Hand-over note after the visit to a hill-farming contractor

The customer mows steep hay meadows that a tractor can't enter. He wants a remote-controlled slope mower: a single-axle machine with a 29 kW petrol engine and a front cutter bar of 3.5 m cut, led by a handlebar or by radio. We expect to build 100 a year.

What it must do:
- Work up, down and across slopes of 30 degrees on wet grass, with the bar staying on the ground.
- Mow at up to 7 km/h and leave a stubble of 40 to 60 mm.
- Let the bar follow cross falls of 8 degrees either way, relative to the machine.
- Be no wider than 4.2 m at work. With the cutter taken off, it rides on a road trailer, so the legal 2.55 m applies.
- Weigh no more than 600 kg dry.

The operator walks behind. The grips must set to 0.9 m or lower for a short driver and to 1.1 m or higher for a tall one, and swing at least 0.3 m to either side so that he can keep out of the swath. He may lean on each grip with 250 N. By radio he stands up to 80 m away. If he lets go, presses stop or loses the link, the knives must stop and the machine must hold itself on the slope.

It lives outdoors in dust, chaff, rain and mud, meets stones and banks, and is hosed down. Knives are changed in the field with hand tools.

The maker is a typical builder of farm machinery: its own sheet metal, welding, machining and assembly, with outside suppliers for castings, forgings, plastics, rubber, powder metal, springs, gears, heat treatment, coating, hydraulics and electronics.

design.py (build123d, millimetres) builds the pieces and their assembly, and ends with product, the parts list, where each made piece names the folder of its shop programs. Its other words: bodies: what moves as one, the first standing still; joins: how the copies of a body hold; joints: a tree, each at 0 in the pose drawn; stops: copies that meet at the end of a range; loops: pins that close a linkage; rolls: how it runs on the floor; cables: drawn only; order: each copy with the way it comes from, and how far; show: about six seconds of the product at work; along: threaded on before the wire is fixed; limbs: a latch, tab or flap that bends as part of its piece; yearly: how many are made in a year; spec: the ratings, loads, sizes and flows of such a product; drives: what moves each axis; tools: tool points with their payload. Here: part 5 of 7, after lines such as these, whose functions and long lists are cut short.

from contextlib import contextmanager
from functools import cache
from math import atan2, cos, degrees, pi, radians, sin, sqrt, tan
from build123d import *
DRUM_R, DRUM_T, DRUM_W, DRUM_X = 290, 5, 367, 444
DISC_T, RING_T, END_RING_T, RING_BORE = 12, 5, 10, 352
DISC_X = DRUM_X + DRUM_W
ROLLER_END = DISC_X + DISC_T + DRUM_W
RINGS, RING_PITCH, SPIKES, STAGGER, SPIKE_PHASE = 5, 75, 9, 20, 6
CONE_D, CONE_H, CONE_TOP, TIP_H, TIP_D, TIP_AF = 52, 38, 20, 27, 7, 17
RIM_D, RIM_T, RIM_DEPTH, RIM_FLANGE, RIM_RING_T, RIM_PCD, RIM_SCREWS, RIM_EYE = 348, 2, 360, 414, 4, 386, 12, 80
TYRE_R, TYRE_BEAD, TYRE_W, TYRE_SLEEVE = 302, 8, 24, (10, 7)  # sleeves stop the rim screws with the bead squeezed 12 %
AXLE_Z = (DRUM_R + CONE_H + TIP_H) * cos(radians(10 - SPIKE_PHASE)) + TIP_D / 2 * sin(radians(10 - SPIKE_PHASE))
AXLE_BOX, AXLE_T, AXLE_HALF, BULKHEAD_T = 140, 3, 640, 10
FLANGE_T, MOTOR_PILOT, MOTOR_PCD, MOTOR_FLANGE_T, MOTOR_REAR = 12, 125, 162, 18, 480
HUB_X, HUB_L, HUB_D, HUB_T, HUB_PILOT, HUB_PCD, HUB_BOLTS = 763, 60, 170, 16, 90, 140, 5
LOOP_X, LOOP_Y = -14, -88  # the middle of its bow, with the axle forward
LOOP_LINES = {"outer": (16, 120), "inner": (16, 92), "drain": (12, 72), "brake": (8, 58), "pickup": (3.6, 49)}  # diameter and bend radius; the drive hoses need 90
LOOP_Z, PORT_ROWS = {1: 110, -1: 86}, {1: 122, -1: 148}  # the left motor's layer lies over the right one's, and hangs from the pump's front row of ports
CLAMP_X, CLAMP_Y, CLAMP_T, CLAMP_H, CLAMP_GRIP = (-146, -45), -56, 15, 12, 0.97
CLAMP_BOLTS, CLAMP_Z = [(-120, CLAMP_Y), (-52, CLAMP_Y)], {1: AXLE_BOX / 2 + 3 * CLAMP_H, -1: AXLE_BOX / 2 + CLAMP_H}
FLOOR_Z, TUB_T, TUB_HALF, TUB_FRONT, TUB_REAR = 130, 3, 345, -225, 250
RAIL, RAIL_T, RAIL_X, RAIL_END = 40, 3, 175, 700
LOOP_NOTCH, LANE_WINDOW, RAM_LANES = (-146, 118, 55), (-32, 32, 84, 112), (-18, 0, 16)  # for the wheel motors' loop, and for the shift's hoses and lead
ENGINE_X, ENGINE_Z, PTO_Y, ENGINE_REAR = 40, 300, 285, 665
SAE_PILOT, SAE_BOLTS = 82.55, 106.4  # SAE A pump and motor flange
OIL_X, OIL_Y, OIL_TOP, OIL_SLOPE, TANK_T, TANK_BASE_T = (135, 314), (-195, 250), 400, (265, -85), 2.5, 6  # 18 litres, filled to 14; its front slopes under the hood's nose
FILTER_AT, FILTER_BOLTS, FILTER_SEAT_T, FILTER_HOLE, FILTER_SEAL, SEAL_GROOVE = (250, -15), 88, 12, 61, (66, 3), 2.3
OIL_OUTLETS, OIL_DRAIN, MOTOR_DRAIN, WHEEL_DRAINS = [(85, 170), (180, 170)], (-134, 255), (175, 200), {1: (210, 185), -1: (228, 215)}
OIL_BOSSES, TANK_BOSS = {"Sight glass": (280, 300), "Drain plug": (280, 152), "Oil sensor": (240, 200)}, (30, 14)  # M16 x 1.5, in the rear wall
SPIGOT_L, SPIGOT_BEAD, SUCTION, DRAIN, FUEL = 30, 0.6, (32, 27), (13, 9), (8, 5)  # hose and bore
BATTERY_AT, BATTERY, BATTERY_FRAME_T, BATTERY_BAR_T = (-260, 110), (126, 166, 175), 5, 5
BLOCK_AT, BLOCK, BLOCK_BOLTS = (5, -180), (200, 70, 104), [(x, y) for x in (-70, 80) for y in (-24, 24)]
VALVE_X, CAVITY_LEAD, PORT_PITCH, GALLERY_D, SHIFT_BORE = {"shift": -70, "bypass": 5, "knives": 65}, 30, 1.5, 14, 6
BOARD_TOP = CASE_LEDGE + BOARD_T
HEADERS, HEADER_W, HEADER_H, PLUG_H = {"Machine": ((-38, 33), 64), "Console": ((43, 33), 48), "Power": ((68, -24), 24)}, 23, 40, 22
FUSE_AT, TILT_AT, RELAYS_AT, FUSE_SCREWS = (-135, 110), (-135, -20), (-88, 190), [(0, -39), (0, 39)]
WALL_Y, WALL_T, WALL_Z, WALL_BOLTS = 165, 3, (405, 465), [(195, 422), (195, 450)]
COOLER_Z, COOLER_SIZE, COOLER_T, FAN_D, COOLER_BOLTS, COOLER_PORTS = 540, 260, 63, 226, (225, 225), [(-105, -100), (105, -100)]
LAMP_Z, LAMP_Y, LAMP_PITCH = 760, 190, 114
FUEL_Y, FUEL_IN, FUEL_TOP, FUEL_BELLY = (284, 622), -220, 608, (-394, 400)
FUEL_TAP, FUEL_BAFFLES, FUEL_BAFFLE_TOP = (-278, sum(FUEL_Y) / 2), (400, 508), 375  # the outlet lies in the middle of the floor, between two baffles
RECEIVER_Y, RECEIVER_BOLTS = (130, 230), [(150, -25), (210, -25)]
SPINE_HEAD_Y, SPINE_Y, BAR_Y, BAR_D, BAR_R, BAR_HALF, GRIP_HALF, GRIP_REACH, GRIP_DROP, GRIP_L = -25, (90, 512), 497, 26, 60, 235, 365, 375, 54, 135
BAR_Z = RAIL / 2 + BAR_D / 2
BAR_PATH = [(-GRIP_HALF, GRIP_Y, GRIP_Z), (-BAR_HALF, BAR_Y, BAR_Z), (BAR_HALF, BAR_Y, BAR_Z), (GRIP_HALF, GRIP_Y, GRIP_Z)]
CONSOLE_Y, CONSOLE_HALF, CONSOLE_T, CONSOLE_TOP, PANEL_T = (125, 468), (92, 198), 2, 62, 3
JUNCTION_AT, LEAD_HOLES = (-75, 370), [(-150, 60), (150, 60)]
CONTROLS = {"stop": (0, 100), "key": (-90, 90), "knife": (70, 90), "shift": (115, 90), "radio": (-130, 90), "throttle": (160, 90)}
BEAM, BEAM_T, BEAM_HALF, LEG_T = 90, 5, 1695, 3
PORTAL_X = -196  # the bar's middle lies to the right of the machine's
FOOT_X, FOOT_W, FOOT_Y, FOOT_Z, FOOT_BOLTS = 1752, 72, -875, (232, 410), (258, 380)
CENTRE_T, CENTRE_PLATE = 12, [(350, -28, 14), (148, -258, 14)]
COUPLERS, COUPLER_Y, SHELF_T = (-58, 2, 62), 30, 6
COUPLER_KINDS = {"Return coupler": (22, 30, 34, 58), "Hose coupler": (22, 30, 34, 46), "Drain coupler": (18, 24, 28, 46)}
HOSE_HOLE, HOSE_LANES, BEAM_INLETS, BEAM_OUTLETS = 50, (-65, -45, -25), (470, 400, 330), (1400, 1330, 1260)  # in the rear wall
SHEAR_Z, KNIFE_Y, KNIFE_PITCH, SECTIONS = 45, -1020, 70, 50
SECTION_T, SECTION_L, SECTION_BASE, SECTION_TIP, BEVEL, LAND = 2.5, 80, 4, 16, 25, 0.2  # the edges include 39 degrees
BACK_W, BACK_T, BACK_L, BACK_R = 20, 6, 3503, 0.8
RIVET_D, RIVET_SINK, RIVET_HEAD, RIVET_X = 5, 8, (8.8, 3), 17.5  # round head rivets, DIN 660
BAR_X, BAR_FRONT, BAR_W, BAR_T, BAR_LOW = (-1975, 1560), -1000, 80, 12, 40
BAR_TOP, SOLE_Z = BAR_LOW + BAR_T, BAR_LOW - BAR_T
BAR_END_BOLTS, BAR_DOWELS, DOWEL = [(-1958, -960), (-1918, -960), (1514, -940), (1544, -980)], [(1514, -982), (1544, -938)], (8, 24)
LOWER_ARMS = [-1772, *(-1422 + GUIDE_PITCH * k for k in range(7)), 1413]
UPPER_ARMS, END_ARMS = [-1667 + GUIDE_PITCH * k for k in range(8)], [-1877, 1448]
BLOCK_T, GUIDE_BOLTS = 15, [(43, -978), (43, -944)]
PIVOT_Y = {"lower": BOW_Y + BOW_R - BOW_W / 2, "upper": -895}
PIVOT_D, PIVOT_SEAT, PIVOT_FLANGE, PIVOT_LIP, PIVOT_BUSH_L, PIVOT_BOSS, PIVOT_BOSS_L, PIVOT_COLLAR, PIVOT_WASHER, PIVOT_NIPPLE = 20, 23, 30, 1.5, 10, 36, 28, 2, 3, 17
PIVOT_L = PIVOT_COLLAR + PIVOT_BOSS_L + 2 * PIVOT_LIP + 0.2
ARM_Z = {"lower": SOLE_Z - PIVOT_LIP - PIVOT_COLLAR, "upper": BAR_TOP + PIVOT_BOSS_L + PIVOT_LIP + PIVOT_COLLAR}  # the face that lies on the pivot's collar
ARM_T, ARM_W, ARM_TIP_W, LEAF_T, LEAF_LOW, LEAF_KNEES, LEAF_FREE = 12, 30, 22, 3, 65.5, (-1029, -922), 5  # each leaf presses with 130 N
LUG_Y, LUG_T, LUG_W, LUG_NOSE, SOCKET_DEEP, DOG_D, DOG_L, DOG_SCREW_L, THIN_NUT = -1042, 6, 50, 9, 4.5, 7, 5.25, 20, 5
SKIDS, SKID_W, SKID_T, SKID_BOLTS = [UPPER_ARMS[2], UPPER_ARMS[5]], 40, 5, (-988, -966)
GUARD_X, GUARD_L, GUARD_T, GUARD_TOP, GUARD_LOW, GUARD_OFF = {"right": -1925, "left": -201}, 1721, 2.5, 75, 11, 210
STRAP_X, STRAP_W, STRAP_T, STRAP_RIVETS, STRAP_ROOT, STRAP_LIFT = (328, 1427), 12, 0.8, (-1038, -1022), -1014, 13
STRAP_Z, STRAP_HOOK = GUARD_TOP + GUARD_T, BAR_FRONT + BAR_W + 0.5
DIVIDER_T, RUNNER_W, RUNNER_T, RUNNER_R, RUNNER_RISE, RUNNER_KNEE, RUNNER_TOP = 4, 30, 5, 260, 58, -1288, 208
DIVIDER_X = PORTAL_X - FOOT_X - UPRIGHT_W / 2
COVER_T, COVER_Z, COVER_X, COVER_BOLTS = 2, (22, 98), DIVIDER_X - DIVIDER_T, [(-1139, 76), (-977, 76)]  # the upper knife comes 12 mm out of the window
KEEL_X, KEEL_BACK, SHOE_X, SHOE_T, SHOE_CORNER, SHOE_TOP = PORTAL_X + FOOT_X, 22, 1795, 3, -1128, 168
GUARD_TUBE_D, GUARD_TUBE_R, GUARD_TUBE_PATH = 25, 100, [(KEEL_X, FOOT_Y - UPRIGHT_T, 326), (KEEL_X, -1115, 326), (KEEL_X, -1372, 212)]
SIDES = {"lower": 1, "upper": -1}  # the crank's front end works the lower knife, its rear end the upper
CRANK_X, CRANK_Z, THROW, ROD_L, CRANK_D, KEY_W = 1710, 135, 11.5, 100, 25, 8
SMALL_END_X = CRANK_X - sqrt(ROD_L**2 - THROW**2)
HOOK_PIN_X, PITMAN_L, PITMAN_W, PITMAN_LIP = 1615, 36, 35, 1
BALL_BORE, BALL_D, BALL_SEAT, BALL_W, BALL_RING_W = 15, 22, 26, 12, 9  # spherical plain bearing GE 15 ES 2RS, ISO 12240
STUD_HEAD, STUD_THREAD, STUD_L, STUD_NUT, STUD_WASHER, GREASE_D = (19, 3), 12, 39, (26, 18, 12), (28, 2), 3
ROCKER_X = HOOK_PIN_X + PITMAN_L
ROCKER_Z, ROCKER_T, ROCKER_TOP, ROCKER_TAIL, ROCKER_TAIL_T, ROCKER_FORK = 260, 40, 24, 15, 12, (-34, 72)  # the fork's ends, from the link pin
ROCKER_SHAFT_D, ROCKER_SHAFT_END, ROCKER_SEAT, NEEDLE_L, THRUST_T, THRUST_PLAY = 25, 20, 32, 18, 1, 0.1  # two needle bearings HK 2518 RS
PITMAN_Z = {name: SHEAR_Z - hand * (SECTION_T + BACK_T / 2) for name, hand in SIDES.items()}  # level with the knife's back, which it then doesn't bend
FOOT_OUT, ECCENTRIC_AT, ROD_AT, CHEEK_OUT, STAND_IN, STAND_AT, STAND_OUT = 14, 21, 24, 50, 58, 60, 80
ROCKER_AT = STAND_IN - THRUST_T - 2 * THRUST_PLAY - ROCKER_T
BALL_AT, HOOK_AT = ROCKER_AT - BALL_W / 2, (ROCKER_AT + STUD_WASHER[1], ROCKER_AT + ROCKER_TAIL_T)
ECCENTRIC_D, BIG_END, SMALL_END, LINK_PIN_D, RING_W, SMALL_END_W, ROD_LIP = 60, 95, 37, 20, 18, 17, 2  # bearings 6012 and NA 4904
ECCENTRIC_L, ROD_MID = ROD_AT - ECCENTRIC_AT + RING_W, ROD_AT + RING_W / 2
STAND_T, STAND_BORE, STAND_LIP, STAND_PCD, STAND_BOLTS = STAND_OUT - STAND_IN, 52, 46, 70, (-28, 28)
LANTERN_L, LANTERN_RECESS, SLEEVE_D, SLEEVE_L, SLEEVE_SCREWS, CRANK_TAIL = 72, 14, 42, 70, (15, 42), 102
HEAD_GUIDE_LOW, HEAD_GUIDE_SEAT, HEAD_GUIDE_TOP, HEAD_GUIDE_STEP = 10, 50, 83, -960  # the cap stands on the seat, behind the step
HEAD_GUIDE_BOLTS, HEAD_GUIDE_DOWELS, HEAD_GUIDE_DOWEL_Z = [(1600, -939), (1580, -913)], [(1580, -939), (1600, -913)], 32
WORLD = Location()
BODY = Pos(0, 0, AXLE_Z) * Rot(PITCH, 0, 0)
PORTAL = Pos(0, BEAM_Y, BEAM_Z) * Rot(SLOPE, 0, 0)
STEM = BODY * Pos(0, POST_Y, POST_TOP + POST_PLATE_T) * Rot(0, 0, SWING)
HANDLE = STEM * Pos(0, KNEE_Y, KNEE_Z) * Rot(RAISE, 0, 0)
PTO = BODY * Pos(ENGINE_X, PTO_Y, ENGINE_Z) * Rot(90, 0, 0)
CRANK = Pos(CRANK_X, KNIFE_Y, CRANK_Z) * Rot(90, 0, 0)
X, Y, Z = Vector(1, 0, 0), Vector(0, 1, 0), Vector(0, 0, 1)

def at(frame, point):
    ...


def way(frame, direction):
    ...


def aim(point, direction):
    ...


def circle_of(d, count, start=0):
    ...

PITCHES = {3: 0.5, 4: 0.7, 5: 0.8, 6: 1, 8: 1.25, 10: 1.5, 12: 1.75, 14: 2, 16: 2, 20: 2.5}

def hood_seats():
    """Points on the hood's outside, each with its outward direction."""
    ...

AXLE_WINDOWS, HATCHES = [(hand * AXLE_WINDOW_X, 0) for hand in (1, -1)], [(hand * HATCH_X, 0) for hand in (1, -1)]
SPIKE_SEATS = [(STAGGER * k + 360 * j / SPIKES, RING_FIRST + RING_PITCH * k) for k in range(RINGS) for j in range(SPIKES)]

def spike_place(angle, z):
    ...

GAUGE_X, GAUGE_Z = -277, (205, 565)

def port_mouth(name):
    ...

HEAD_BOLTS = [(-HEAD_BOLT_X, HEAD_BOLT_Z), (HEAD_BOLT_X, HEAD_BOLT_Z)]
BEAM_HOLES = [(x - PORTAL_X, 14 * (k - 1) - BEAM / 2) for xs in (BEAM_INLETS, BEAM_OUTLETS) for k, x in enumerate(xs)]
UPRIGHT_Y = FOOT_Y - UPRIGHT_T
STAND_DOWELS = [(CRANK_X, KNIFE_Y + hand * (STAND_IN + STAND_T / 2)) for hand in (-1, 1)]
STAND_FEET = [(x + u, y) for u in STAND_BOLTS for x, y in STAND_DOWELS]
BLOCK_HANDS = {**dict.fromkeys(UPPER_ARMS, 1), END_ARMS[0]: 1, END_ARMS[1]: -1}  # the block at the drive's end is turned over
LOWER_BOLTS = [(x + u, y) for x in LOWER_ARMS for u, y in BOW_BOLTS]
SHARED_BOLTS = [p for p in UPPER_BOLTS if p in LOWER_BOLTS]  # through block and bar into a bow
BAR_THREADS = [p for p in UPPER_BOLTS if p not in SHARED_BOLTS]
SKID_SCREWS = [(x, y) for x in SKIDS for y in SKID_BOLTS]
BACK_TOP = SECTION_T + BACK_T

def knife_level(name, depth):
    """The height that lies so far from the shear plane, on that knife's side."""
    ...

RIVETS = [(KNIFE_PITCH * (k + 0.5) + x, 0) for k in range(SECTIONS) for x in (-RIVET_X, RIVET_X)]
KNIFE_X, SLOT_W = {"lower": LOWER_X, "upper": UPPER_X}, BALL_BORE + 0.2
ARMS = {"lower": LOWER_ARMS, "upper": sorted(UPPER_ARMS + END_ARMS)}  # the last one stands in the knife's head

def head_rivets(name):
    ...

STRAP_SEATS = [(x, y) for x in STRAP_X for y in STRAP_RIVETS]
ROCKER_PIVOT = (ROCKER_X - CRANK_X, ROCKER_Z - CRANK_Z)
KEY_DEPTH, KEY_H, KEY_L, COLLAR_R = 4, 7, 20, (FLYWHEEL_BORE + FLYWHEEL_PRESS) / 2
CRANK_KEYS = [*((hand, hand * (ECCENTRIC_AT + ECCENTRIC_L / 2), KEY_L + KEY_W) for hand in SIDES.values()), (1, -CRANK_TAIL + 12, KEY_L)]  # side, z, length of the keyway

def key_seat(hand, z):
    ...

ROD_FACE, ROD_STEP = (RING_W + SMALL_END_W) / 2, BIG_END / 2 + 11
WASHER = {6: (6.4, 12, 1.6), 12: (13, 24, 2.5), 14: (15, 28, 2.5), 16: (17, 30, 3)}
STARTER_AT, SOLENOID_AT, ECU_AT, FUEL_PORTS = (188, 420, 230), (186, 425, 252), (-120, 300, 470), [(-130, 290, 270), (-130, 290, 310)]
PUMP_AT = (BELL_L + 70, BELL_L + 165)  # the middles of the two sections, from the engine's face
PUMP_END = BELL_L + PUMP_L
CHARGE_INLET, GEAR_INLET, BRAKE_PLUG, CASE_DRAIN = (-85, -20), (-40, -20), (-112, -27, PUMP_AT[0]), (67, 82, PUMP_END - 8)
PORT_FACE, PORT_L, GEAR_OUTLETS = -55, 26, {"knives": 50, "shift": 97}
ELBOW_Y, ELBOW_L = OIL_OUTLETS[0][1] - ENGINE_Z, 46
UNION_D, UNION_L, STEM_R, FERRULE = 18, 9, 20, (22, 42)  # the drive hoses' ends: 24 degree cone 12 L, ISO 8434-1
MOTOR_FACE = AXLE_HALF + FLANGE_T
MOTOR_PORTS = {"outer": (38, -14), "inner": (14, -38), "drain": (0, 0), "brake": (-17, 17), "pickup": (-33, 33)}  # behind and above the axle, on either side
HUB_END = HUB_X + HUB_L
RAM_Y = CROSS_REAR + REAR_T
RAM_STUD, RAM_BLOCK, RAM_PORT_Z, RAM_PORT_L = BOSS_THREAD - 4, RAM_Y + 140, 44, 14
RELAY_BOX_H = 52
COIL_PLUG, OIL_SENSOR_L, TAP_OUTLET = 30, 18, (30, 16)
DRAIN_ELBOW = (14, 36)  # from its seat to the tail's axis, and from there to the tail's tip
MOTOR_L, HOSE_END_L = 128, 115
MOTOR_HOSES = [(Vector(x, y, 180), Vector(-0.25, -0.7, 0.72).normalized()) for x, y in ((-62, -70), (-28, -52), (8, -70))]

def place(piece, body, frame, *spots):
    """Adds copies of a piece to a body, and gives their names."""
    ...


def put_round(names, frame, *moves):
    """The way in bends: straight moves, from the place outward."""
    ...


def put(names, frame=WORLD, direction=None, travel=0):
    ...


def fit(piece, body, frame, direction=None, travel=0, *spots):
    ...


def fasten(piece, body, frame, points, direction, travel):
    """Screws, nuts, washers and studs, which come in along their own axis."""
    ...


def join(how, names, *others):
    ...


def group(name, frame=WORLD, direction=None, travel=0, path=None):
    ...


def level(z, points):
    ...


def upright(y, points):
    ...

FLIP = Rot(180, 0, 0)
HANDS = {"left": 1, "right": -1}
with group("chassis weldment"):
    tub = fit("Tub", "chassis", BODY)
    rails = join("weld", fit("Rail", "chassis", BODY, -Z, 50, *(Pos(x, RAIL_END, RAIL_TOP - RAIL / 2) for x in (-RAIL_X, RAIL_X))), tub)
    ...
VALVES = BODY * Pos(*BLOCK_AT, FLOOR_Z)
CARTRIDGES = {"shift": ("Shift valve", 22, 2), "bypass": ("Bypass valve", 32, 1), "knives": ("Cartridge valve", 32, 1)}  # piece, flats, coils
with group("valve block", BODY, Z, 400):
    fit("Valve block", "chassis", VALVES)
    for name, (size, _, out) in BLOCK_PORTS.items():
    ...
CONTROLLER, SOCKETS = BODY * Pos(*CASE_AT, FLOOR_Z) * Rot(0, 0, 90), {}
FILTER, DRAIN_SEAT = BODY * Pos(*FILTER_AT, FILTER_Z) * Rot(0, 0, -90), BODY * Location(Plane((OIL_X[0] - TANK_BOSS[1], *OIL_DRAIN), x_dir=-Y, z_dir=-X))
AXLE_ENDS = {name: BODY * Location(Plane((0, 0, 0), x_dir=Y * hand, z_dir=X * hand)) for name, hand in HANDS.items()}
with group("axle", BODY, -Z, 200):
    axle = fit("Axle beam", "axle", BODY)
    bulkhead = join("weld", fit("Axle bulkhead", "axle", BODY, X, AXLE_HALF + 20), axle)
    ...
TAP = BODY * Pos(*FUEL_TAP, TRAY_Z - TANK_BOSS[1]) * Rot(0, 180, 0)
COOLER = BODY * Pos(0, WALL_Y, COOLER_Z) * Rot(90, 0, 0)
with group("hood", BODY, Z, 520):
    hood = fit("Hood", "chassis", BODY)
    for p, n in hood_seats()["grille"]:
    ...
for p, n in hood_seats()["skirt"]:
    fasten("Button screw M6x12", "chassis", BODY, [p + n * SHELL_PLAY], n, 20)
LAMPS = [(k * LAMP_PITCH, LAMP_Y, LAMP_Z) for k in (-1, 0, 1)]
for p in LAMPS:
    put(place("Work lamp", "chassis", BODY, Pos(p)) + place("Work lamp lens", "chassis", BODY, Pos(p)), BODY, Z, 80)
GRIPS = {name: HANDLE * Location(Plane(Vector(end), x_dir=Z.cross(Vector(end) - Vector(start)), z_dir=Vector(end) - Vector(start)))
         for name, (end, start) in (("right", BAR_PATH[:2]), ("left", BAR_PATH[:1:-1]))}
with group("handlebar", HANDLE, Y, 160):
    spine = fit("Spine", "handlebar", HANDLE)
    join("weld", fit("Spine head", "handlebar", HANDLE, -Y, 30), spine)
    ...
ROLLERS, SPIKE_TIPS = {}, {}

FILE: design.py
for name, hand in HANDS.items():
    body, end = f"{name} roller", AXLE_ENDS[name]
    roller = ROLLERS[name] = Location(Plane((0, 0, AXLE_Z), x_dir=-Y, z_dir=X * hand)) * Rot(0, 0, -SPIKE_PHASE - STAGGER * (hand < 0))
    put(place("Wheel motor", "axle", end, Rot(0, 0, 45 * (hand - 1))) + place("Wheel motor shaft", body, roller), end, Z, 220)
    fasten("Cap screw M12x30", "axle", end, level(MOTOR_FACE + MOTOR_FLANGE_T, circle_of(MOTOR_PCD, 4, 45)), Z, 40)
    fit("Hub", body, roller, Z, 100, Pos(0, 0, HUB_X))
    fasten("Hub nut", body, roller, [(0, 0, HUB_END)], Z, 35)
    shells = [Pos(0, 0, DRUM_X), Pos(0, 0, DISC_X + DISC_T) * Rot(0, 0, RINGS * STAGGER)]
    with group(f"{name} drum", roller, Z, 430):
        disc = fit("Drum disc", body, roller, None, 0, Pos(0, 0, DISC_X))
        for spot, out, piece, ring_z in zip(shells, (-Z, Z), ("Drum ring", "Drum end ring"), (DRUM_X, ROLLER_END - END_RING_T)):
            shell = join("weld", fit("Drum shell", body, roller, out, 30, spot), disc)
            join("weld", fit(piece, body, roller, out, 30, Pos(0, 0, ring_z)), shell)
        SPIKE_TIPS[name] = []
        for row in range(0, 360, STAGGER):
            spots = [shell * spike_place(angle, z).location for turned, shell in zip((0, RINGS * STAGGER), shells) for angle, z in SPIKE_SEATS if (angle + turned) % 360 == row]
            out = Vector(cos(radians(row)), sin(radians(row)), 0)
            fit("Spike saddle", body, roller, out, 10, *spots)
            fit("Spike cone", body, roller, out, 20, *spots)
            SPIKE_TIPS[name] += fit("Spike tip", body, roller, out, 65, *(spot * Pos(0, 0, CONE_H) for spot in spots))
            for mouth in (-Z, Z):
                seats = [spot * Pos(0, 0, -DRUM_T - 0.2) * FLIP for spot in spots if (spot.position - Z * DISC_X).dot(mouth) > 0]
                put_round(place("Spike nut", body, roller, *seats), roller, -out * 140, mouth * (DRUM_W + 20))
    fasten("Washer M14", body, roller, level(DISC_X + DISC_T, circle_of(HUB_PCD, HUB_BOLTS)), Z, 40)
    fasten("Hex bolt M14x30", body, roller, level(DISC_X + DISC_T + WASHER[14][2], circle_of(HUB_PCD, HUB_BOLTS)), Z, 40)
    fit("Tyre", body, roller, Z, 30, Pos(0, 0, ROLLER_END))
    fasten("Tyre sleeve", body, roller, level(ROLLER_END, circle_of(RIM_PCD, RIM_SCREWS)), Z, 30)
    rim_z = ROLLER_END + TYRE_SLEEVE[1]
    with group(f"{name} rim", roller, Z, 400):
        barrel = fit("Rim barrel", body, roller, None, 0, Pos(0, 0, rim_z + RIM_RING_T - RIM_DEPTH))
        join("weld", fit("Rim floor", body, roller, -Z, 20, Pos(0, 0, rim_z + RIM_RING_T - RIM_DEPTH)), barrel)
        join("weld", fit("Rim ring", body, roller, Z, 20, Pos(0, 0, rim_z)), barrel)
    fasten("Button screw M6x20", body, roller, level(rim_z + RIM_RING_T, circle_of(RIM_PCD, RIM_SCREWS)), Z, 30)
join("snap", fasten("Hatch cover", "axle", BODY, level(-AXLE_BOX / 2, HATCHES), -Z, 15), axle)

# Portal, TIG welded and left bare
MIDDLE = PORTAL * Pos(PORTAL_X, 0, 0)
with group("portal", PORTAL, Z, 220):
    beam = fit("Beam", "portal", MIDDLE)
    for hand in HANDS.values():
        leg = MIDDLE * (WORLD if hand > 0 else Pos(0, 0, -BEAM) * Rot(0, 180, 0))
        skins = join("weld", fit("Leg skin", "portal", leg, -Y, 30, WORLD, Pos(0, 0, LEG_T - BEAM)), beam)
        outer = join("weld", fit("Leg outer wall", "portal", leg, X, 30), beam, skins)
        inner = join("weld", fit("Leg inner wall", "portal", leg, -Y - X, 30), skins)
        join("weld", put(place("Foot", "portal", WORLD, Pos(PORTAL_X + hand * FOOT_X, 0, 0)), PORTAL, -Y, 30), skins, outer)
    join("weld", fit("Centre plate", "portal", PORTAL, -Y, 30, Pos(0, -BEAM, 0)), beam)
    join("weld", fit("Saddle plate", "portal", PORTAL, Y, 30, Pos(0, CENTRE_T, 0)), beam)
    join("weld", fit("Coupler shelf", "portal", PORTAL, Y, 30), beam)
    join("snap", fasten("Hose grommet", "portal", MIDDLE, upright(0, BEAM_HOLES), Y, 15), beam)
    for x, (piece, (d, *_)) in zip(COUPLERS, COUPLER_KINDS.items()):
        fasten(piece, "portal", PORTAL, [(x, COUPLER_Y, 0)], Z, 45)
        fasten(f"Thin nut M{d}", "portal", PORTAL, [(x, COUPLER_Y, -SHELF_T)], -Z, 35)
fit("Lock nut M16", "portal", PORTAL, -Z, 150, *(aim(p, Y) for p in upright(CENTRE_T, HEAD_BOLTS)))
fasten("Washer M16", "portal", PORTAL, upright(-BEAM - CENTRE_T, HEAD_BOLTS), -Y, 20)
fasten("Hex bolt M16x140", "portal", PORTAL, upright(-BEAM - CENTRE_T - WASHER[16][2], HEAD_BOLTS), -Y, 150)

# Cutter bar
MOTOR = CRANK * Pos(0, 0, -STAND_OUT - LANTERN_L) * FLIP


def arm_body(name, x):
    return f"{name} arm {ARMS[name].index(x) + 1}"


def fit_pivot(name, x, bracket):
    """Boss, bushes, sleeve and washer of a guide arm. Gives the pivot's frame, whose z runs from the arm through the boss."""
    frame = Location(Plane((x, PIVOT_Y[name], ARM_Z[name]), x_dir=Y, z_dir=Z * SIDES[name]))
    foot = PIVOT_COLLAR + PIVOT_LIP
    boss = join("weld", fit("Pivot boss", "portal", frame, Z, 30, Pos(0, 0, foot)), bracket)
    for z, out in ((foot, -Z), (foot + PIVOT_BOSS_L, Z)):
        join("press", fit("Pivot bush", "portal", frame, out, 15, aim((0, 0, z), -out)), boss)
    fasten("Grease nipple", "portal", frame, [(PIVOT_BOSS / 2, 0, foot + PIVOT_NIPPLE)], X, 10)
    fit("Pivot sleeve", arm_body(name, x), frame, -Z, 40)
    fasten("Pivot washer", arm_body(name, x), frame, [(0, 0, PIVOT_L)], Z, 10)
    return frame


def socket_floor(name, x):
    return x, LUG_Y, knife_level(name, BACK_TOP + LUG_T - SOCKET_DEEP)


with group("cutter bar", WORLD, -Y, 150):
    bar = fit("Bar back", "portal", WORLD)
    for x in LOWER_ARMS:
        body = arm_body("lower", x)
        with group(body, WORLD, -Z, 40):
            pivot = fit_pivot("lower", x, fit("Guide bow", "portal", WORLD, None, 0, Pos(x, 0, 0)))
            fit("Lower guide arm", body, WORLD, -Z, 20, Pos(x, 0, 0))
            fasten("Guide bolt M10x50", body, pivot, [(0, 0, PIVOT_L + PIVOT_WASHER)], Z, 55)
            fasten("Dog screw", body, WORLD, [socket_floor("lower", x)], -Z, 30)
            fasten("Jam nut M10", body, WORLD, [(x, LUG_Y, ARM_Z["lower"])], Z, 15)
    fasten("Guide bolt M10x25", "portal", WORLD, level(BAR_TOP, [p for p in LOWER_BOLTS if p not in SHARED_BOLTS]), Z, 35)
    fit("Skid", "portal", WORLD, -Z, 30, *(Pos(x, 0, 0) for x in SKIDS))
    fasten("Button screw M8x16", "portal", WORLD, level(BAR_LOW - SKID_T, SKID_SCREWS), -Z, 25)
    with group("divider", WORLD, -X, 160):
        divider = fit("Divider", "portal", WORLD, None, 0, Pos(DIVIDER_X, 0, 0))
        sole = join("weld", fit("Divider sole", "portal", WORLD, X, 60), divider)
        join("weld", fit("Upright", "portal", WORLD, Y, 30, Pos(PORTAL_X - FOOT_X, 0, 0)), divider, sole)
        join("weld", fit("Runner", "portal", WORLD, -Z - Y * 0.5, 30, Pos(DIVIDER_X + RUNNER_W / 2 - 6, 0, 0)), divider)
    with group("drive shoe", WORLD, X, 180):
        base = fit("Drive base", "portal", WORLD)
        keel = join("weld", fit("Keel", "portal", WORLD, -Z, 300, Pos(KEEL_X, 0, 0)), base)
        runner = join("weld", fit("Runner", "portal", WORLD, -Z - Y * 0.5, 30, Pos(KEEL_X, KEEL_BACK, 0)), keel)
        join("weld", fit("Heel", "portal", WORLD, -Z, 30, Pos(KEEL_X, 0, 0)), keel, runner)
        post = join("weld", fit("Upright", "portal", WORLD, Y, 30, Pos(KEEL_X, 0, 0)), base)
        with group("guard tube", WORLD, Z, 120):
            guard_tube = join("weld", fit("Guard tube", "portal", WORLD), post, keel)
            bend, mouth = map(Vector, GUARD_TUBE_PATH[1:])
            join("weld", fasten("Guard tube cap", "portal", WORLD, [mouth], (mouth - bend).normalized(), 10), guard_tube)
        wall = join("weld", fit("Shoe wall", "portal", WORLD, X, 30), base, keel)
        join("weld", fit("Shoe floor", "portal", WORLD, Z + Y, 60), keel, wall)
    dowels = join("press", place("Dowel", "portal", WORLD, *(Pos(p) for p in level(SOLE_Z, BAR_DOWELS))), base, bar)
    put_round(dowels, WORLD, Z * 60, -X * 150, Z * 400)
    join("press", fasten("Dowel", "portal", WORLD, level(SOLE_Z, STAND_DOWELS), Z, 30), base)
    head_guide = fit("Head guide", "portal", WORLD, Z, 60)
    join("press", fasten("Dowel", "portal", WORLD, level(HEAD_GUIDE_DOWEL_Z, HEAD_GUIDE_DOWELS), Z, 30), base, head_guide)
    put_round(place("Hex bolt M12x25", "portal", WORLD, *(Pos(p) for p in level(BAR_TOP, BAR_END_BOLTS[:2]))), WORLD, Z * 60, X * 200, Z * 400)
    put_round(place("Hex bolt M12x25", "portal", WORLD, *(Pos(p) for p in level(BAR_TOP, BAR_END_BOLTS[2:]))), WORLD, Z * 60, -X * 150, Z * 400)
UPRIGHT_BOLTS = [(PORTAL_X + hand * FOOT_X, z) for hand in HANDS.values() for z in FOOT_BOLTS]
fasten("Washer M12", "portal", WORLD, upright(UPRIGHT_Y, UPRIGHT_BOLTS), -Y, 10)
for pair in (UPRIGHT_BOLTS[:2], UPRIGHT_BOLTS[2:]):
    put_round(place("Hex bolt M12x35", "portal", WORLD, *(aim(p, -Y) for p in upright(UPRIGHT_Y - WASHER[12][2], pair))), WORLD, -Y * 35.4, -X * 120)

# Knife drive
with group("knife drive", WORLD, Z, 320):
    crank = fit("Crankshaft", "crank", CRANK)
    join("press", fit("Flywheel", "crank", CRANK, Z, 100), crank)
    for hand, z, _ in CRANK_KEYS[:2]:
        fit("Eccentric key", "crank", CRANK, Y * hand, 15, key_seat(hand, z).location)
    for name, hand in SIDES.items():
        out, flip = Z * hand, WORLD if hand > 0 else FLIP
        throw, pin = Vector(0, hand * THROW, 0), Vector(SMALL_END_X - CRANK_X, 0, 0)
        hub = Pos(*ROCKER_PIVOT, hand * ROCKER_AT) * Rot(0, 90 - 90 * hand, 0)
        if hand > 0:
            fit("Rocker shaft", "portal", CRANK, -out, 70, Pos(*ROCKER_PIVOT, 0))
        fit("Thrust washer", "portal", CRANK, out, 70, hub * Pos(0, 0, -THRUST_T - THRUST_PLAY))
        with group(f"{name} link", CRANK, out, 90):
            rod = fit("Connecting rod", f"{name} rod", CRANK, None, 0, Pos(throw + out * ROD_AT) * Rot(0, 0, degrees(atan2(-throw.Y, pin.X))) * flip)
            spot = aim(throw + out * ROD_AT, out)
            big = put(place("Big end outer ring", f"{name} rod", CRANK, spot) + place("Big end inner ring", "crank", CRANK, spot), CRANK, out, 25)
            eccentric = fit("Eccentric", "crank", CRANK, -out, 30, Pos(throw + out * ECCENTRIC_AT) * Rot(0, 0, 90 * hand) * flip)
            spot = aim(pin + out * ROD_AT, out)
            small = put(place("Small end outer ring", f"{name} rod", CRANK, spot * Pos(0, 0, ROD_FACE - SMALL_END_W)) + place("Small end inner ring", f"{name} rocker", CRANK, spot), CRANK, out, 25)
            join("press", [big[0], small[0]], rod)
            join("press", big[1:], eccentric)
            rocker = fit(f"{name.title()} rocker", f"{name} rocker", CRANK, -X, 70, hub)
            fasten("Link pin", f"{name} rocker", CRANK, [pin + out * ROCKER_AT], -out, 40)
            fasten("End washer", f"{name} rocker", CRANK, [pin + out * CHEEK_OUT], out, 15)
            fasten("Hex bolt M8x16", f"{name} rocker", CRANK, [pin + out * (CHEEK_OUT + 3)], out, 25)
            for z, end in ((0, -Z), (ROCKER_T - NEEDLE_L, Z)):
                join("press", fit("Needle bearing", f"{name} rocker", CRANK * hub, end, 25, Pos(0, 0, z)), rocker)
            fasten("Grease nipple", f"{name} rocker", CRANK * hub, [(0, ROCKER_TOP, ROCKER_T / 2)], Y, 15)
            balls = {body: aim((x - CRANK_X, PITMAN_Z[name] - CRANK_Z, hand * BALL_AT), out) for body, x in ((f"{name} rocker", ROCKER_X), (f"{name} knife", HOOK_PIN_X))}
            with group(f"{name} pitman", CRANK, -out, 45):
                pitman = fit("Pitman", f"{name} pitman", CRANK, None, 0, Pos(balls[f"{name} rocker"].position + out * BALL_RING_W / 2) * flip)
                for body, ball in balls.items():
                    rings = put(place("Ball joint outer ring", f"{name} pitman", CRANK, ball) + place("Ball joint inner ring", body, CRANK, ball), CRANK, out, 15)
                    join("press", rings[:1], pitman)
                    fit("Pitman stud", body, CRANK * ball, -Z, STUD_L + 5, Pos(0, 0, -BALL_W / 2))
                    fit("Grease nipple", body, CRANK * ball, Z, 10, Pos(0, 0, STUD_L - BALL_W / 2))
            fit("Pitman washer", f"{name} knife", CRANK * balls[f"{name} knife"], Z, 40, Pos(0, 0, BALL_W / 2))
            for body, ball in balls.items():
                fit("Pitman nut", body, CRANK * ball, Z, 30, Pos(0, 0, BALL_W / 2 + ROCKER_TAIL_T))
        fit("Thrust washer", "portal", CRANK, out, 30, hub * Pos(0, 0, ROCKER_T + THRUST_PLAY))
        fasten("Crank spacer", "crank", CRANK, [out * (ECCENTRIC_AT + ECCENTRIC_L)], out, 65)
        stand = fit("Bearing stand" if hand > 0 else "Rear bearing stand", "portal", CRANK, out, 55, Pos(out * STAND_IN))
        main = put(place("Main bearing outer ring", "portal", CRANK, aim(out * STAND_AT, out)) + place("Main bearing inner ring", "crank", CRANK, aim(out * STAND_AT, out)), CRANK, out, 55)
        join("press", main[:1], stand)
        join("press", main[1:], crank)
        ends = [(Vector(*ROCKER_PIVOT) + out * STAND_OUT, "portal")] + [(out * (STAND_AT + 15), "crank")] * (hand > 0)
        for p, body in ends:
            fasten("End washer", body, CRANK, [p], out, 15)
            fasten("Hex bolt M8x16", body, CRANK, [p + out * 3], out, 25)
    fit("Crank cap", "portal", CRANK, Z, 25, Pos(0, 0, STAND_OUT))
    fasten("Cap screw M6x16", "portal", CRANK, level(STAND_OUT + 6, circle_of(STAND_PCD, 4, 45)), Z, 25)
    fit("Coupling key", "crank", CRANK, Y, 40, key_seat(*CRANK_KEYS[2][:2]).location)
    fit("Coupling sleeve", "crank", CRANK, -Z, 40, Pos(0, 0, -STAND_AT - 15) * FLIP * Rot(0, 0, -90))
    fasten("Set screw M6x6", "crank", CRANK, [(0, CRANK_D / 2 - KEY_DEPTH + KEY_H + 6, -STAND_AT - 15 - SLEEVE_SCREWS[0])], Y, 40)
    fit("Motor lantern", "portal", MOTOR, Z, 85, Pos(0, 0, -LANTERN_L))
    fasten("Cap screw M6x70", "portal", MOTOR, level(-LANTERN_RECESS, circle_of(STAND_PCD, 4, 45)), Z, 80)
    put(place("Knife motor", "portal", MOTOR) + place("Knife motor shaft", "crank", MOTOR, Rot(0, 0, -90)), MOTOR, Z, 60)
    fasten("Set screw M6x6", "crank", CRANK, [(0, CRANK_D / 2 + 0.4 * KEY_W + 6, -STAND_AT - 15 - SLEEVE_SCREWS[1])], Y, 60)
    fasten("Hose end", "portal", MOTOR, [start for start, _ in MOTOR_HOSES], MOTOR_HOSES[0][1], 30)
    fasten("Cap screw M10x30", "portal", MOTOR, level(14, circle_of(SAE_BOLTS, 2, 90)), Z, 35)
fasten("Hex bolt M10x30", "portal", WORLD, level(SOLE_Z, STAND_FEET), -Z, 32)

# Knives: drawn in through the divider's window, lifted, and hooked over their pitmans' studs
for name, hand in SIDES.items():
    body, frame = f"{name} knife", Pos(KNIFE_X[name], KNIFE_Y, SHEAR_Z)
    out, turn_back, turn_over = (-Z, FLIP, Rot(0, 180, 0)) if hand > 0 else (Z, WORLD, WORLD)
    lift, aside, glide = (21, 0, 11) if hand > 0 else (17, 13, 5)
    with group(body, WORLD, path=[Z * lift, -X * 45, -X * 35 - Y * aside, Z * (glide - lift), -X * (BACK_L + 80)]):
        back = fit("Knife back", body, frame, None, 0, Pos(out * SECTION_T) * turn_back)
        sections = fit("Knife section", body, frame, -out, 10, *(Pos(KNIFE_PITCH * (k + 0.5), 0, 0) * turn_over for k in range(SECTIONS)))
        lugs = fit("Knife lug", body, WORLD, out, 10, *(Pos(x, 0, knife_level(name, BACK_TOP)) * turn_over for x in ARMS[name][:-1]))
        knife_head = fit(f"{name.title()} knife head", body, WORLD, out, 50)
        riders = {x + u: ("Lug rivet", [lug]) for x, lug in zip(ARMS[name], lugs) for u in (-RIVET_X, RIVET_X)}
        riders.update({x: ("Head rivet", knife_head) for x, _ in head_rivets(name)})
        rivets = []
        for k, (x, _) in enumerate(RIVETS):
            piece, rider = riders.get(KNIFE_X[name] + x, ("Rivet", []))
            rivets += join("stake", place(piece, body, frame, aim((x, 0, 0), out)), [sections[k // 2]], back, rider)
        put(rivets, frame, out, 25)
put_round(place("Head guide cap", "portal", WORLD), WORLD, Z * 12, -X * 75, Z * 400)
fasten("Guide bolt M10x55", "portal", WORLD, level(HEAD_GUIDE_TOP, HEAD_GUIDE_BOLTS), Z, 60)
with group("knife cover", WORLD, -X, 60):
    cover = fit("Knife cover", "portal", WORLD)
    join("weld", fit("Knife cover lid", "portal", WORLD, Z, 20), cover)
fasten("Hex bolt M8x16", "portal", WORLD, [(COVER_X - COVER_T, y, z) for y, z in COVER_BOLTS], -X, 25)
put_round(place("Lock nut M8", "portal", WORLD, *(aim((DIVIDER_X, y, z), X) for y, z in COVER_BOLTS)), WORLD, X * 100, Z * 400)
for x, hand in BLOCK_HANDS.items():
    body = arm_body("upper", x)
    with group(body, WORLD, Z, 60):
        spot = Pos(x, 0, 0) if hand > 0 else Pos(x, 0, 2 * BAR_TOP + BLOCK_T) * Rot(0, 180, 0)
        pivot = fit_pivot("upper", x, fit("Guide block", "portal", WORLD, None, 0, spot))
        fasten("Guide bolt M10x55", body, pivot, [(0, 0, PIVOT_L + PIVOT_WASHER)], Z, 60)
        fit("End guide arm" if x in END_ARMS else "Upper guide arm", body, WORLD, Z, 25, Pos(x, 0, 0))
        fasten("Pivot washer", body, pivot, [(0, 0, -LEAF_T)], -Z, 20)
        fasten("Lock nut M10", body, pivot, [(0, 0, -LEAF_T - PIVOT_WASHER)], -Z, 20)
        fasten("Dog screw", body, WORLD, [socket_floor("upper", x)], Z, 25)
        for z, out in ((LEAF_LOW, -Z), (LEAF_LOW + LEAF_T, Z)):
            fasten("Jam nut M10", body, WORLD, [(x, LUG_Y, z)], out, 15)
fasten("Guide bolt M10x25", "portal", WORLD, level(BAR_TOP + BLOCK_T, BAR_THREADS), Z, 35)
fasten("Guide bolt M10x40", "portal", WORLD, level(BAR_TOP + BLOCK_T, SHARED_BOLTS), Z, 45)
STRAPS = {}
for name, x in GUARD_X.items():
    body, frame = f"{name} guard", Pos(x, 0, 0)
    guard = fit("Knife guard", body, frame, -Y, 140)
    STRAPS[name] = fit("Guard strap", body, frame, Z, 30, *(Pos(u, 0, 0) for u in STRAP_X))
    for k, rivet in enumerate(fasten("Blind rivet", body, frame, level(STRAP_Z + STRAP_T, STRAP_SEATS), Z, 15)):
        join("stake", [rivet], guard, [STRAPS[name][k // 2]])


# ---------------------------------------------------------------- hoses and cables
# A hose ends at the tip of its spigot or stud; its overlap, clips and ferrules, and the ties along the runs, are left out
def leg(body, frame, *points):
    return [(body, at(frame, p)) for p in points]


def aboard(*points):
    return leg("chassis", BODY, *points)


def port(body, frame, point, direction, lead):
    """A fitting's end, and the straight that leaves it."""
    return leg(body, frame, point, Vector(point) + Vector(direction) * lead)


def cable(d, *legs, finish="black rubber"):
    """Runs through the corners of its legs, each corner as round as its neighbours let it be."""
    bodies, spots = zip(*(corner for some in legs for corner in some))
    runs = [b - a for a, b in zip(spots, spots[1:])]
    turns = [0, *(tan(radians(a.get_angle(b)) / 2) for a, b in zip(runs, runs[1:])), 0]
    radii = [run.length / max(a + b, 0.001) for run, a, b in zip(runs, turns, turns[1:])]
    through = [(bodies[0], spots[0], runs[0])]
    for k in range(1, len(runs)):
        reach = min(radii[k - 1], radii[k], 15 * d) * turns[k]
        through += [(bodies[k], spots[k] + run.normalized() * reach * way, run) for run, way in ((runs[k - 1], -1), (runs[k], 1))]
    through.append((bodies[-1], spots[-1], runs[-1]))
    through = [a for a, b in zip(through, through[1:]) if (b[1] - a[1]).length > 1] + through[-1:]
    return {"d": d, "finish": finish, "through": [[body, list(p), list(run.normalized())] for body, p, run in through]}


def block_port(name, lead):
    p, n = port_mouth(name)
    return port("chassis", VALVES, p + n * 26, n, lead)


def plug(name, u, v, lead):
    """A lead leaves the back of one of the controller's plugs."""
    (x, y), _ = HEADERS[name]
    return port("chassis", CONTROLLER, (x + u, y + v, BOARD_TOP + HEADER_H + PLUG_H), Z, lead)


# Behind the clamp each line dives into the axle: how far back it turns, two corners, and where it lines up with its motor's port.
# The drive hoses pass under the rod coupler and the guide tubes, the others over them.
AXLE_WAYS = {1: {"outer": (43, (-69, 54, -50), (286, 45, -40), 378), "inner": (62, (-40, 33, -54), (290, 17, -55), 385), "drain": (30, (-50, 50, 41), (303, 19, 43), 370),
                 "brake": (13, (-50, 38, 45), (300, 0, 47), 380), "pickup": (-21, (-76, 31, 54), (302, -2, 61), 378)},
             -1: {"outer": (41, (-213, 50, -46), (-296, 38, -37), 379), "inner": (36, (-174, 51, -63), (-301, -27, -51), 384), "drain": (-9, (-126, 15, 21), (-272, -1, 44), 376),
                  "brake": (3, (-121, -6, 12), (-302, -24, 57), 379), "pickup": (-18, (-85, -21, 34), (-300, -36, 48), 380)}}


def lane(hand, line, y, z=None):
    """A point in or over the loop's fixed leg."""
    return LOOP_X + LOOP_LINES[line][1], y, z or LOOP_Z[hand]

def to_motor(hand, line, start):
    """Forward along its lane, round the bow, back through the axle's clamp, and on to a wheel motor. The bow rolls half as far as the axle shifts, so the fixed leg
    gives the moving one 125 mm, and neither length nor radius changes."""
    (d, r), (turn_y, *corners, end_x), z = LOOP_LINES[line], AXLE_WAYS[hand][line], CLAMP_Z[hand]
    fixed = cable(d, start, aboard(lane(hand, line, LOOP_Y)))
    bow = [("chassis", (LOOP_X, LOOP_Y - r, (LOOP_Z[hand] + z) / 2), -X), ("chassis", (LOOP_X - r, LOOP_Y, z), Y), ("axle", (LOOP_X - r, CLAMP_Y - CLAMP_T / 2, z), Y)]
    moving = cable(d, leg("axle", BODY, (LOOP_X - r, CLAMP_Y + CLAMP_T / 2, z), (LOOP_X - r, turn_y, z), *corners, *((hand * x, *MOTOR_PORTS[line]) for x in (end_x, MOTOR_REAR - PORT_L))))
    return {**fixed, "through": fixed["through"] + [[body, list(at(BODY, p)), list(way(BODY, run))] for body, p, run in bow] + moving["through"]}


def to_ram(x):
    """Down through the floor's window, along the middle of the loop, and through the rear cross plate."""
    z = sum(LANE_WINDOW[2:]) / 2
    return aboard((x, 110, FLOOR_Z + 10), (x, 205, z), (x, RAM_Y + 32, z), (x, RAM_BLOCK - 48, RAM_PORT_Z), (x, RAM_BLOCK - RAM_PORT_L, RAM_PORT_Z))


HOSES, SPIGOT_X = [], OIL_X[0] - SPIGOT_L
KNIFE_BEND, DRAIN_BEND, SHIFT_BEND = 90, 70, 50  # least radii: of the knives' wire-braid hoses, of their drain, and of the shift's hoses
for hand, row in PORT_ROWS.items():
    HOSES += [to_motor(hand, line, aboard(lane(hand, line, row - STEM_R - FERRULE[1]))) for line in ("outer", "inner")]
    HOSES.append(to_motor(hand, "brake", aboard(lane(hand, "brake", row, ENGINE_Z + PORT_FACE - PORT_L), lane(hand, "brake", row), lane(hand, "brake", row - 50))))
    y, z = WHEEL_DRAINS[hand]
    HOSES.append(to_motor(hand, "drain", aboard((SPIGOT_X, y, z), lane(hand, "drain", y, z), lane(hand, "drain", y))))
for name, x, lead, spread in (("shift in", RAM_LANES[1], 36, -70), ("shift out", RAM_LANES[0], 62, -86)):
    HOSES.append(cable(11, block_port(name, lead), aboard((spread, lead - 45, FLOOR_Z + 10)), to_ram(x)))
for (y, z), (x, _), inlet in zip(OIL_OUTLETS, (GEAR_INLET, CHARGE_INLET), (PUMP_END + GEAR_OUTLETS["knives"], PUMP_AT[1])):  # each suction hose, good for a radius of 100, bends a quarter turn, so that its ends push on one after the other
    HOSES.append(cable(42, aboard((SPIGOT_X, y, z), (ENGINE_X + x, y, z), (ENGINE_X + x, PTO_Y - inlet + ELBOW_L, z))))
COOLER_IN, COOLER_OUT = (port("chassis", COOLER, (x, y, COOLER_T + 26), Z, lead) for (x, y), lead in zip(COOLER_PORTS, (85, WALL_Y - COOLER_T - PORT_L - FILTER_AT[1])))
HOSES += [
    cable(20, port("chassis", PTO, Vector(CASE_DRAIN) + Z * PORT_L, Z, PTO_Y - CASE_DRAIN[2] - PORT_L - OIL_DRAIN[0]), leg("chassis", DRAIN_SEAT, (0, *DRAIN_ELBOW[::-1]))),  # the travel pump's case drain
    cable(21, port("chassis", PTO, (-86, 0, PUMP_END + GEAR_OUTLETS["knives"]), -X, KNIFE_BEND + 75), block_port("knife supply", KNIFE_BEND)[::-1]),
    cable(11, port("chassis", PTO, (-86, 0, PUMP_END + GEAR_OUTLETS["shift"]), -X, SHIFT_BEND + 75), block_port("shift supply", SHIFT_BEND)[::-1]),
    cable(24, block_port("cooler", 80), aboard((-110, -20, 320)), COOLER_IN[::-1]),
    cable(24, COOLER_OUT, leg("chassis", FILTER, (0, -64, 28))),
    cable(12, port("chassis", TAP, (0, -TAP_OUTLET[0], TAP_OUTLET[1]), -Y, 20), aboard((FUEL_TAP[0], 340, 146), (-250, 212, 146), (-215, 212, 240)),
          port("chassis", BODY, Vector(FUEL_PORTS[0]) - Y * 26, -Y, 45)[::-1]),
    cable(12, aboard((GAUGE_X, FUEL_Y[0] - TANK_T - SPIGOT_L, GAUGE_Z[1]), (GAUGE_X, 205, GAUGE_Z[1]), (-235, 228, 400)), port("chassis", BODY, Vector(FUEL_PORTS[1]) - Y * 26, -Y, 42)[::-1]),
]
KNIFE_LINES = [*(block_port(name, KNIFE_BEND + 6) for name in ("knife return", "knife motor")), port("chassis", BODY, (MOTOR_DRAIN[0], OIL_Y[0] - SPIGOT_L, MOTOR_DRAIN[1]), -Y, DRAIN_BEND + 25)]
for k, x in enumerate(COUPLERS):  # return and pressure of the knife motor, and its case drain, which runs straight into the tank
    out = 135 + 30 * k
    HOSES.append(cable(19, KNIFE_LINES[k], leg("chassis", WORLD, (out, -372, 700), (out + 10, -500, 965 - 22 * k)), leg("portal", PORTAL, (x + 14, COUPLER_Y - 15, 410 - 20 * k), (x, COUPLER_Y, 260), (x, COUPLER_Y, 176))))
    z, low, inlet, outlet = HOSE_LANES[k], -34 - DRAIN_BEND - 21 * (2 - k), BEAM_INLETS[k], BEAM_OUTLETS[k]
    start, direction = MOTOR_HOSES[2 - k]
    HOSES.append(cable(19, leg("portal", PORTAL, (x, COUPLER_Y, -34), (x, COUPLER_Y, low), (195 - 12 * k, COUPLER_Y, low), (255 - 12 * k, COUPLER_Y, z), (inlet - 34, COUPLER_Y, z), (inlet + 44, -BEAM / 2, z),
                               (outlet - 44, -BEAM / 2, z), (outlet + 34, COUPLER_Y, z), (1500, COUPLER_Y, z), (1575 + 42 * (2 - k), COUPLER_Y + 8 * (2 - k), z)),
                       port("portal", MOTOR, start + direction * HOSE_END_L, direction, 110)[::-1]))

PLUS, MINUS = (Vector(BATTERY_AT[0] + 42, BATTERY_AT[1] + y, FLOOR_Z + BATTERY[2] + 16) for y in (62, -62))
FUSE_IN, FUSE_OUT = (Vector(*FUSE_AT, FLOOR_Z + 16) + Y * y for y in (32, -32))
LEAD, JUNCTION, RELAYS = 3.6, HANDLE * Pos(*JUNCTION_AT, -RAIL / 2), BODY * Pos(*RELAYS_AT, FLOOR_Z)
LEADS = [
    cable(9, aboard(PLUS, PLUS + Z * 85, (-100, 245, 410), (60, 245, 430), (190, 268, 440), (192, 275, STARTER_AT[2] + 70), (STARTER_AT[0], 300, STARTER_AT[2]), STARTER_AT), finish="red plastic"),
    cable(9, aboard(MINUS, MINUS + Z * 45, (-75, 200, 350), (-75, PTO_Y, 335))),
    cable(6, aboard(PLUS + X * 12 - Z * 8, PLUS + X * 83 - Z * 8 + Y * 15, FUSE_IN + Y * 40, FUSE_IN), finish="red plastic"),
    cable(4.4, aboard(FUSE_OUT, FUSE_OUT - Y * 35 + Z * 2, (-180, 0, 240)), plug("Power", -4, -4, 40)[::-1], finish="red plastic"),
    cable(4.4, aboard(MINUS - Y * 10 - Z * 8, MINUS - Y * 50 - Z * 8), plug("Power", 4, -4, 50)[::-1]),
    # battery to relay box, and from there to the starter's solenoid and the engine's injection
    cable(6, aboard(PLUS + Y * 10 - Z * 8, PLUS + Y * 36 - Z * 8, (-165, 200, 200)), leg("chassis", RELAYS, (-55, 10, 30), (-24, 10, 30)), finish="red plastic"),
    cable(4.4, leg("chassis", RELAYS, (14, 32, 15), (14, 76, 15)), aboard((205, 266, 145), (210, 385, SOLENOID_AT[2]), Vector(SOLENOID_AT) - Y * 18, SOLENOID_AT), finish="red plastic"),
    cable(4.4, leg("chassis", RELAYS, (-14, 20, RELAY_BOX_H), (-14, 20, RELAY_BOX_H + 50)), aboard((-100, 268, 330), (-100, 268, ECU_AT[2]), Vector(ECU_AT) + X * 20), finish="red plastic"),
    cable(7, plug("Power", 0, 5, 160), aboard((-250, 135, 490), (-238, 155, 545), (-205, 200, 570), (-90, 214, COOLER_Z), (-45, 214, COOLER_Z))),  # fan
    # harness to the console, with a loop at each pivot
    cable(9, plug("Console", 0, 0, 55), aboard((-180, -30, 250), (-168, 30, 150), (-168, 230, 140), (-165, 600, 140), (-145, 660, 180), (-120, 730, 185)),
          leg("stem", STEM, (-105, 75, -10), (-27, 165, 40), (-27, 270, 40), (-50, 400, 70)),
          leg("handlebar", HANDLE, (-45, 80, 12), (-45, 150, -8), (JUNCTION_AT[0], 260, 0)), leg("handlebar", JUNCTION, (0, -32, 18))),
]
BRANCHES = []  # from the machine's plug
for name, x in VALVE_X.items():  # valve coils
    for k in range(CARTRIDGES[name][2]):
        z = BLOCK[2] + 30 + 40 * k
        over = [] if name == "shift" else [(-120, -26, z + 6), (x - COIL_PLUG - 10, -26, z + 3)]
        BRANCHES.append(leg("chassis", VALVES, (-225, 10, z + 10), *over, (x - COIL_PLUG - 9, 0, z + 8), (x - COIL_PLUG, 0, z)))
(p, n), *_ = EYE_CHAIN = hood_seats()["eyes"]
BRANCHES.append(port("chassis", BODY, p - n * 18 - Z * 4, -n, 30)[::-1])
for k, (u, z) in enumerate((u, z) for z in PUMP_AT[::-1] for u in (1, -1)):  # pump solenoids
    BRANCHES.append(aboard((-230, -60, 370 + 4 * k), (-160, 50 + 6 * k, 398)) + leg("chassis", PTO, (u * 62 - 25, 98, z + 22), (u * 62, 98, z), (u * 62, 83, z)))
BRANCHES += [
    aboard((-215, -90, 260), (TILT_AT[0], TILT_AT[1] - 15, 200), (TILT_AT[0], TILT_AT[1] - 15, FLOOR_Z + 22)),
    aboard((-215, -40, 262), (-120, 35, 175), (-95, 60, 146), (-20, 72, 148)) + to_ram(RAM_LANES[2]),
    aboard((-245, -15, 350), (-150, 110, 372)) + port("chassis", PTO, BRAKE_PLUG, -X, 35)[::-1],
    aboard((-260, -20, 380), (-190, 160, 385), (-185, 215, 450), (ECU_AT[0], 260, ECU_AT[2]), ECU_AT),
    aboard((-258, -10, 390), (-160, 205, 392), (-60, 230, 398), (120, 236, 405), (200, 240, 412), (OIL_BOSSES["Oil sensor"][0], 305, 380))
    + port("chassis", BODY, upright(OIL_Y[1] + TANK_BOSS[1] + OIL_SENSOR_L, [OIL_BOSSES["Oil sensor"]])[0], Y, 20)[::-1],
    aboard((-290, -20, 400), (-256, 135, 487), (-244, 155, 545), (-205, 200, 600), (-165, 200, 770), (-LAMP_PITCH - 12, LAMP_Y, LAMP_Z + 12)),
    aboard((-215, -5, 300), (-110, 120, 230)) + leg("chassis", RELAYS, (-10, -20, RELAY_BOX_H + 30), (-10, -20, RELAY_BOX_H)),
]
LEADS += [cable(LEAD, plug("Machine", 6.5 * (k // 2) - 26, 10 * (k % 2) - 5, 45), branch) for k, branch in enumerate(BRANCHES)]
for hand, row in PORT_ROWS.items():  # speed pickups
    floor = aboard((-215, -20 + 3 * hand, 270), (-150, 20, 215 + 3 * hand), (-105, row, 165), (-40, row + 8, FLOOR_Z + 8), lane(hand, "pickup", row + 8, FLOOR_Z + 8), lane(hand, "pickup", row + 8))
    LEADS.append(to_motor(hand, "pickup", plug("Machine", 26, 5 * hand, 45) + floor))
LEADS += [
    cable(7, leg("handlebar", JUNCTION, (12, -32, 10), (12, -60, 10)), leg("handlebar", HANDLE, (-34, 150, -12), (-34, 70, -20)), leg("stem", STEM, (-40, 380, -35), (-25, 290, -62), (-25, RECEIVER_Y[1] + 5, -62))),
    *(cable(LEAD, aboard((x + 12, y, z + 12), (x + LAMP_PITCH - 12, y, z + 12))) for x, y, z in LAMPS[:2]),
]
for (p, n), (q, m) in zip(EYE_CHAIN, EYE_CHAIN[1:]):  # from lamp to lamp in the nose
    step = (q - p).normalized() * 4
    LEADS.append(cable(2.4, port("chassis", BODY, p - n * 18 + step, -n, 10), port("chassis", BODY, q - m * 18 - step, -m, 10)[::-1]))
for k, (name, (x, z)) in enumerate(CONTROLS.items()):
    back = CONSOLE_Y[1] - (40 if name in ("stop", "key") else 25)
    start = Vector(*JUNCTION_AT, 10) + Vector(8 if x > JUNCTION_AT[0] else -8, 14 - 8 * k, 0)
    LEADS.append(cable(5 if k < 2 else LEAD, leg("handlebar", HANDLE, start, start + Z * (z - 10 - 14 * min(k, 3) * (k > 1)), (x, back - 30, z), (x, back, z))))
for (x, z), frame in zip(LEAD_HOLES, GRIPS.values()):
    hand = x / abs(x)
    LEADS.append(cable(LEAD, leg("handlebar", JUNCTION, (14 * hand, 24, 30), (14 * hand, 24, 55)), leg("handlebar", HANDLE, (x + 2 * hand, 425, z + 1), (x + 2 * hand, 475, z + 1), (x + 2 * hand, 500, z + 1), (x + 80 * hand, BAR_Y + 8, BAR_Z + 20)),
                       leg("handlebar", frame, (0, 20, -GRIP_L - 130), (0, 24, -GRIP_L - 65))))
x, z = LEAD_HOLES[0]
LEADS.append(cable(2.4, leg("handlebar", JUNCTION, (-22, 20, 14), (-60, 20, 14)), leg("handlebar", HANDLE, (x + 2, 435, z - 2), (x + 2, BAR_Y, z - 2), (x, BAR_Y, BAR_Z), BAR_PATH[1]), leg("handlebar", GRIPS["right"], (0, 0, -30))))


# ---------------------------------------------------------------- the list of pieces
S355, S235, ALU, ALU_SHEET, ALLOY = "structural steel S355", "mild steel S235", "aluminium 6061-T6", "aluminium 5052-H32", "alloy steel 42CrMo4"
BLACK, BRIGHT, ZINC, DARK, ORANGE = "black paint", "aluminium", "zinc steel", "blackened steel", "#f2571b plastic"


def thread(male, d, start, end, pitch=None):
    return {"male": male, "d": d, "pitch": pitch or PITCHES[d], "from": list(start), "to": list(end)}


def threads_in(d, points, direction, depth):
    return [thread(False, d, p, Vector(p) + direction * depth) for p in points]


MADE = {
    (S355, BLACK): ["Tub", "Rail", "Engine plate", "Front cross plate", "Rear cross plate", "Nose plate", "Roll tube", "Post plate", "Tank tray", "Standoff", "Cooler wall",
                    "Head rear plate", "Head front plate", "Head sleeve", "Stop plate", "Axle beam", "Axle bulkhead", "Guide tube", "Ram boss", "Motor flange", "Stem plate", "Stem tube",
                    "Post", "Post bracket", "Ram brace", "Knee cheek", "Spine", "Spine head", "Handle tube",
                    "Divider", "Divider sole", "Upright", "Runner", "Drive base", "Keel", "Shoe wall", "Shoe floor", "Heel", "Guide block", "Guide bow", "Pivot boss", "Lower guide arm", "Skid"],
    (S235, BLACK): ["Guard hoop", "Receiver tab", "Console", "Control panel", "Guard tube", "Guard tube cap", "Battery bar", "Battery frame",
                    "Knife cover", "Knife cover lid"],
    (S355, ZINC): ["Pin washer", "End washer", "Crank spacer", "Pivot collar", "Bearing stand", "Rear bearing stand"],
    (ALLOY, BLACK): ["Bar back", "Roll pin"],
    (ALLOY, "steel"): ["Knife back"],
    (ALLOY, DARK): ["Hub", "Knife lug", "Pivot sleeve", "Upper knife head", "Lower knife head", "Head guide", "Head guide cap", "Crankshaft", "Eccentric", "Link pin", "Pitman stud", "Coupling sleeve"],
    (ALLOY, ZINC): ["Upper rocker", "Lower rocker", "Flywheel", "Connecting rod", "Pitman"],
    ("case-hardening steel 16MnCr5", DARK): ["Rocker shaft"],
    ("hardened shaft steel", "chrome"): ["Guide rod"],
    ("steel C45", "steel"): ["Knife section"],
    ("spring steel", ZINC): ["Upper guide arm"],
    ("spring steel", BLACK): ["End guide arm"],
    ("stainless spring steel 301", "stainless steel"): ["Guard strap"],
    ("bolt steel 23MnB4", ZINC): ["Spike tip"],
    ("sintered steel", DARK): ["Spike saddle"],
    ("phosphor bronze", "bronze"): ["Roll bush"],
    (ALU_SHEET, BLACK): ["Drum shell", "Drum disc", "Drum ring", "Drum end ring"],
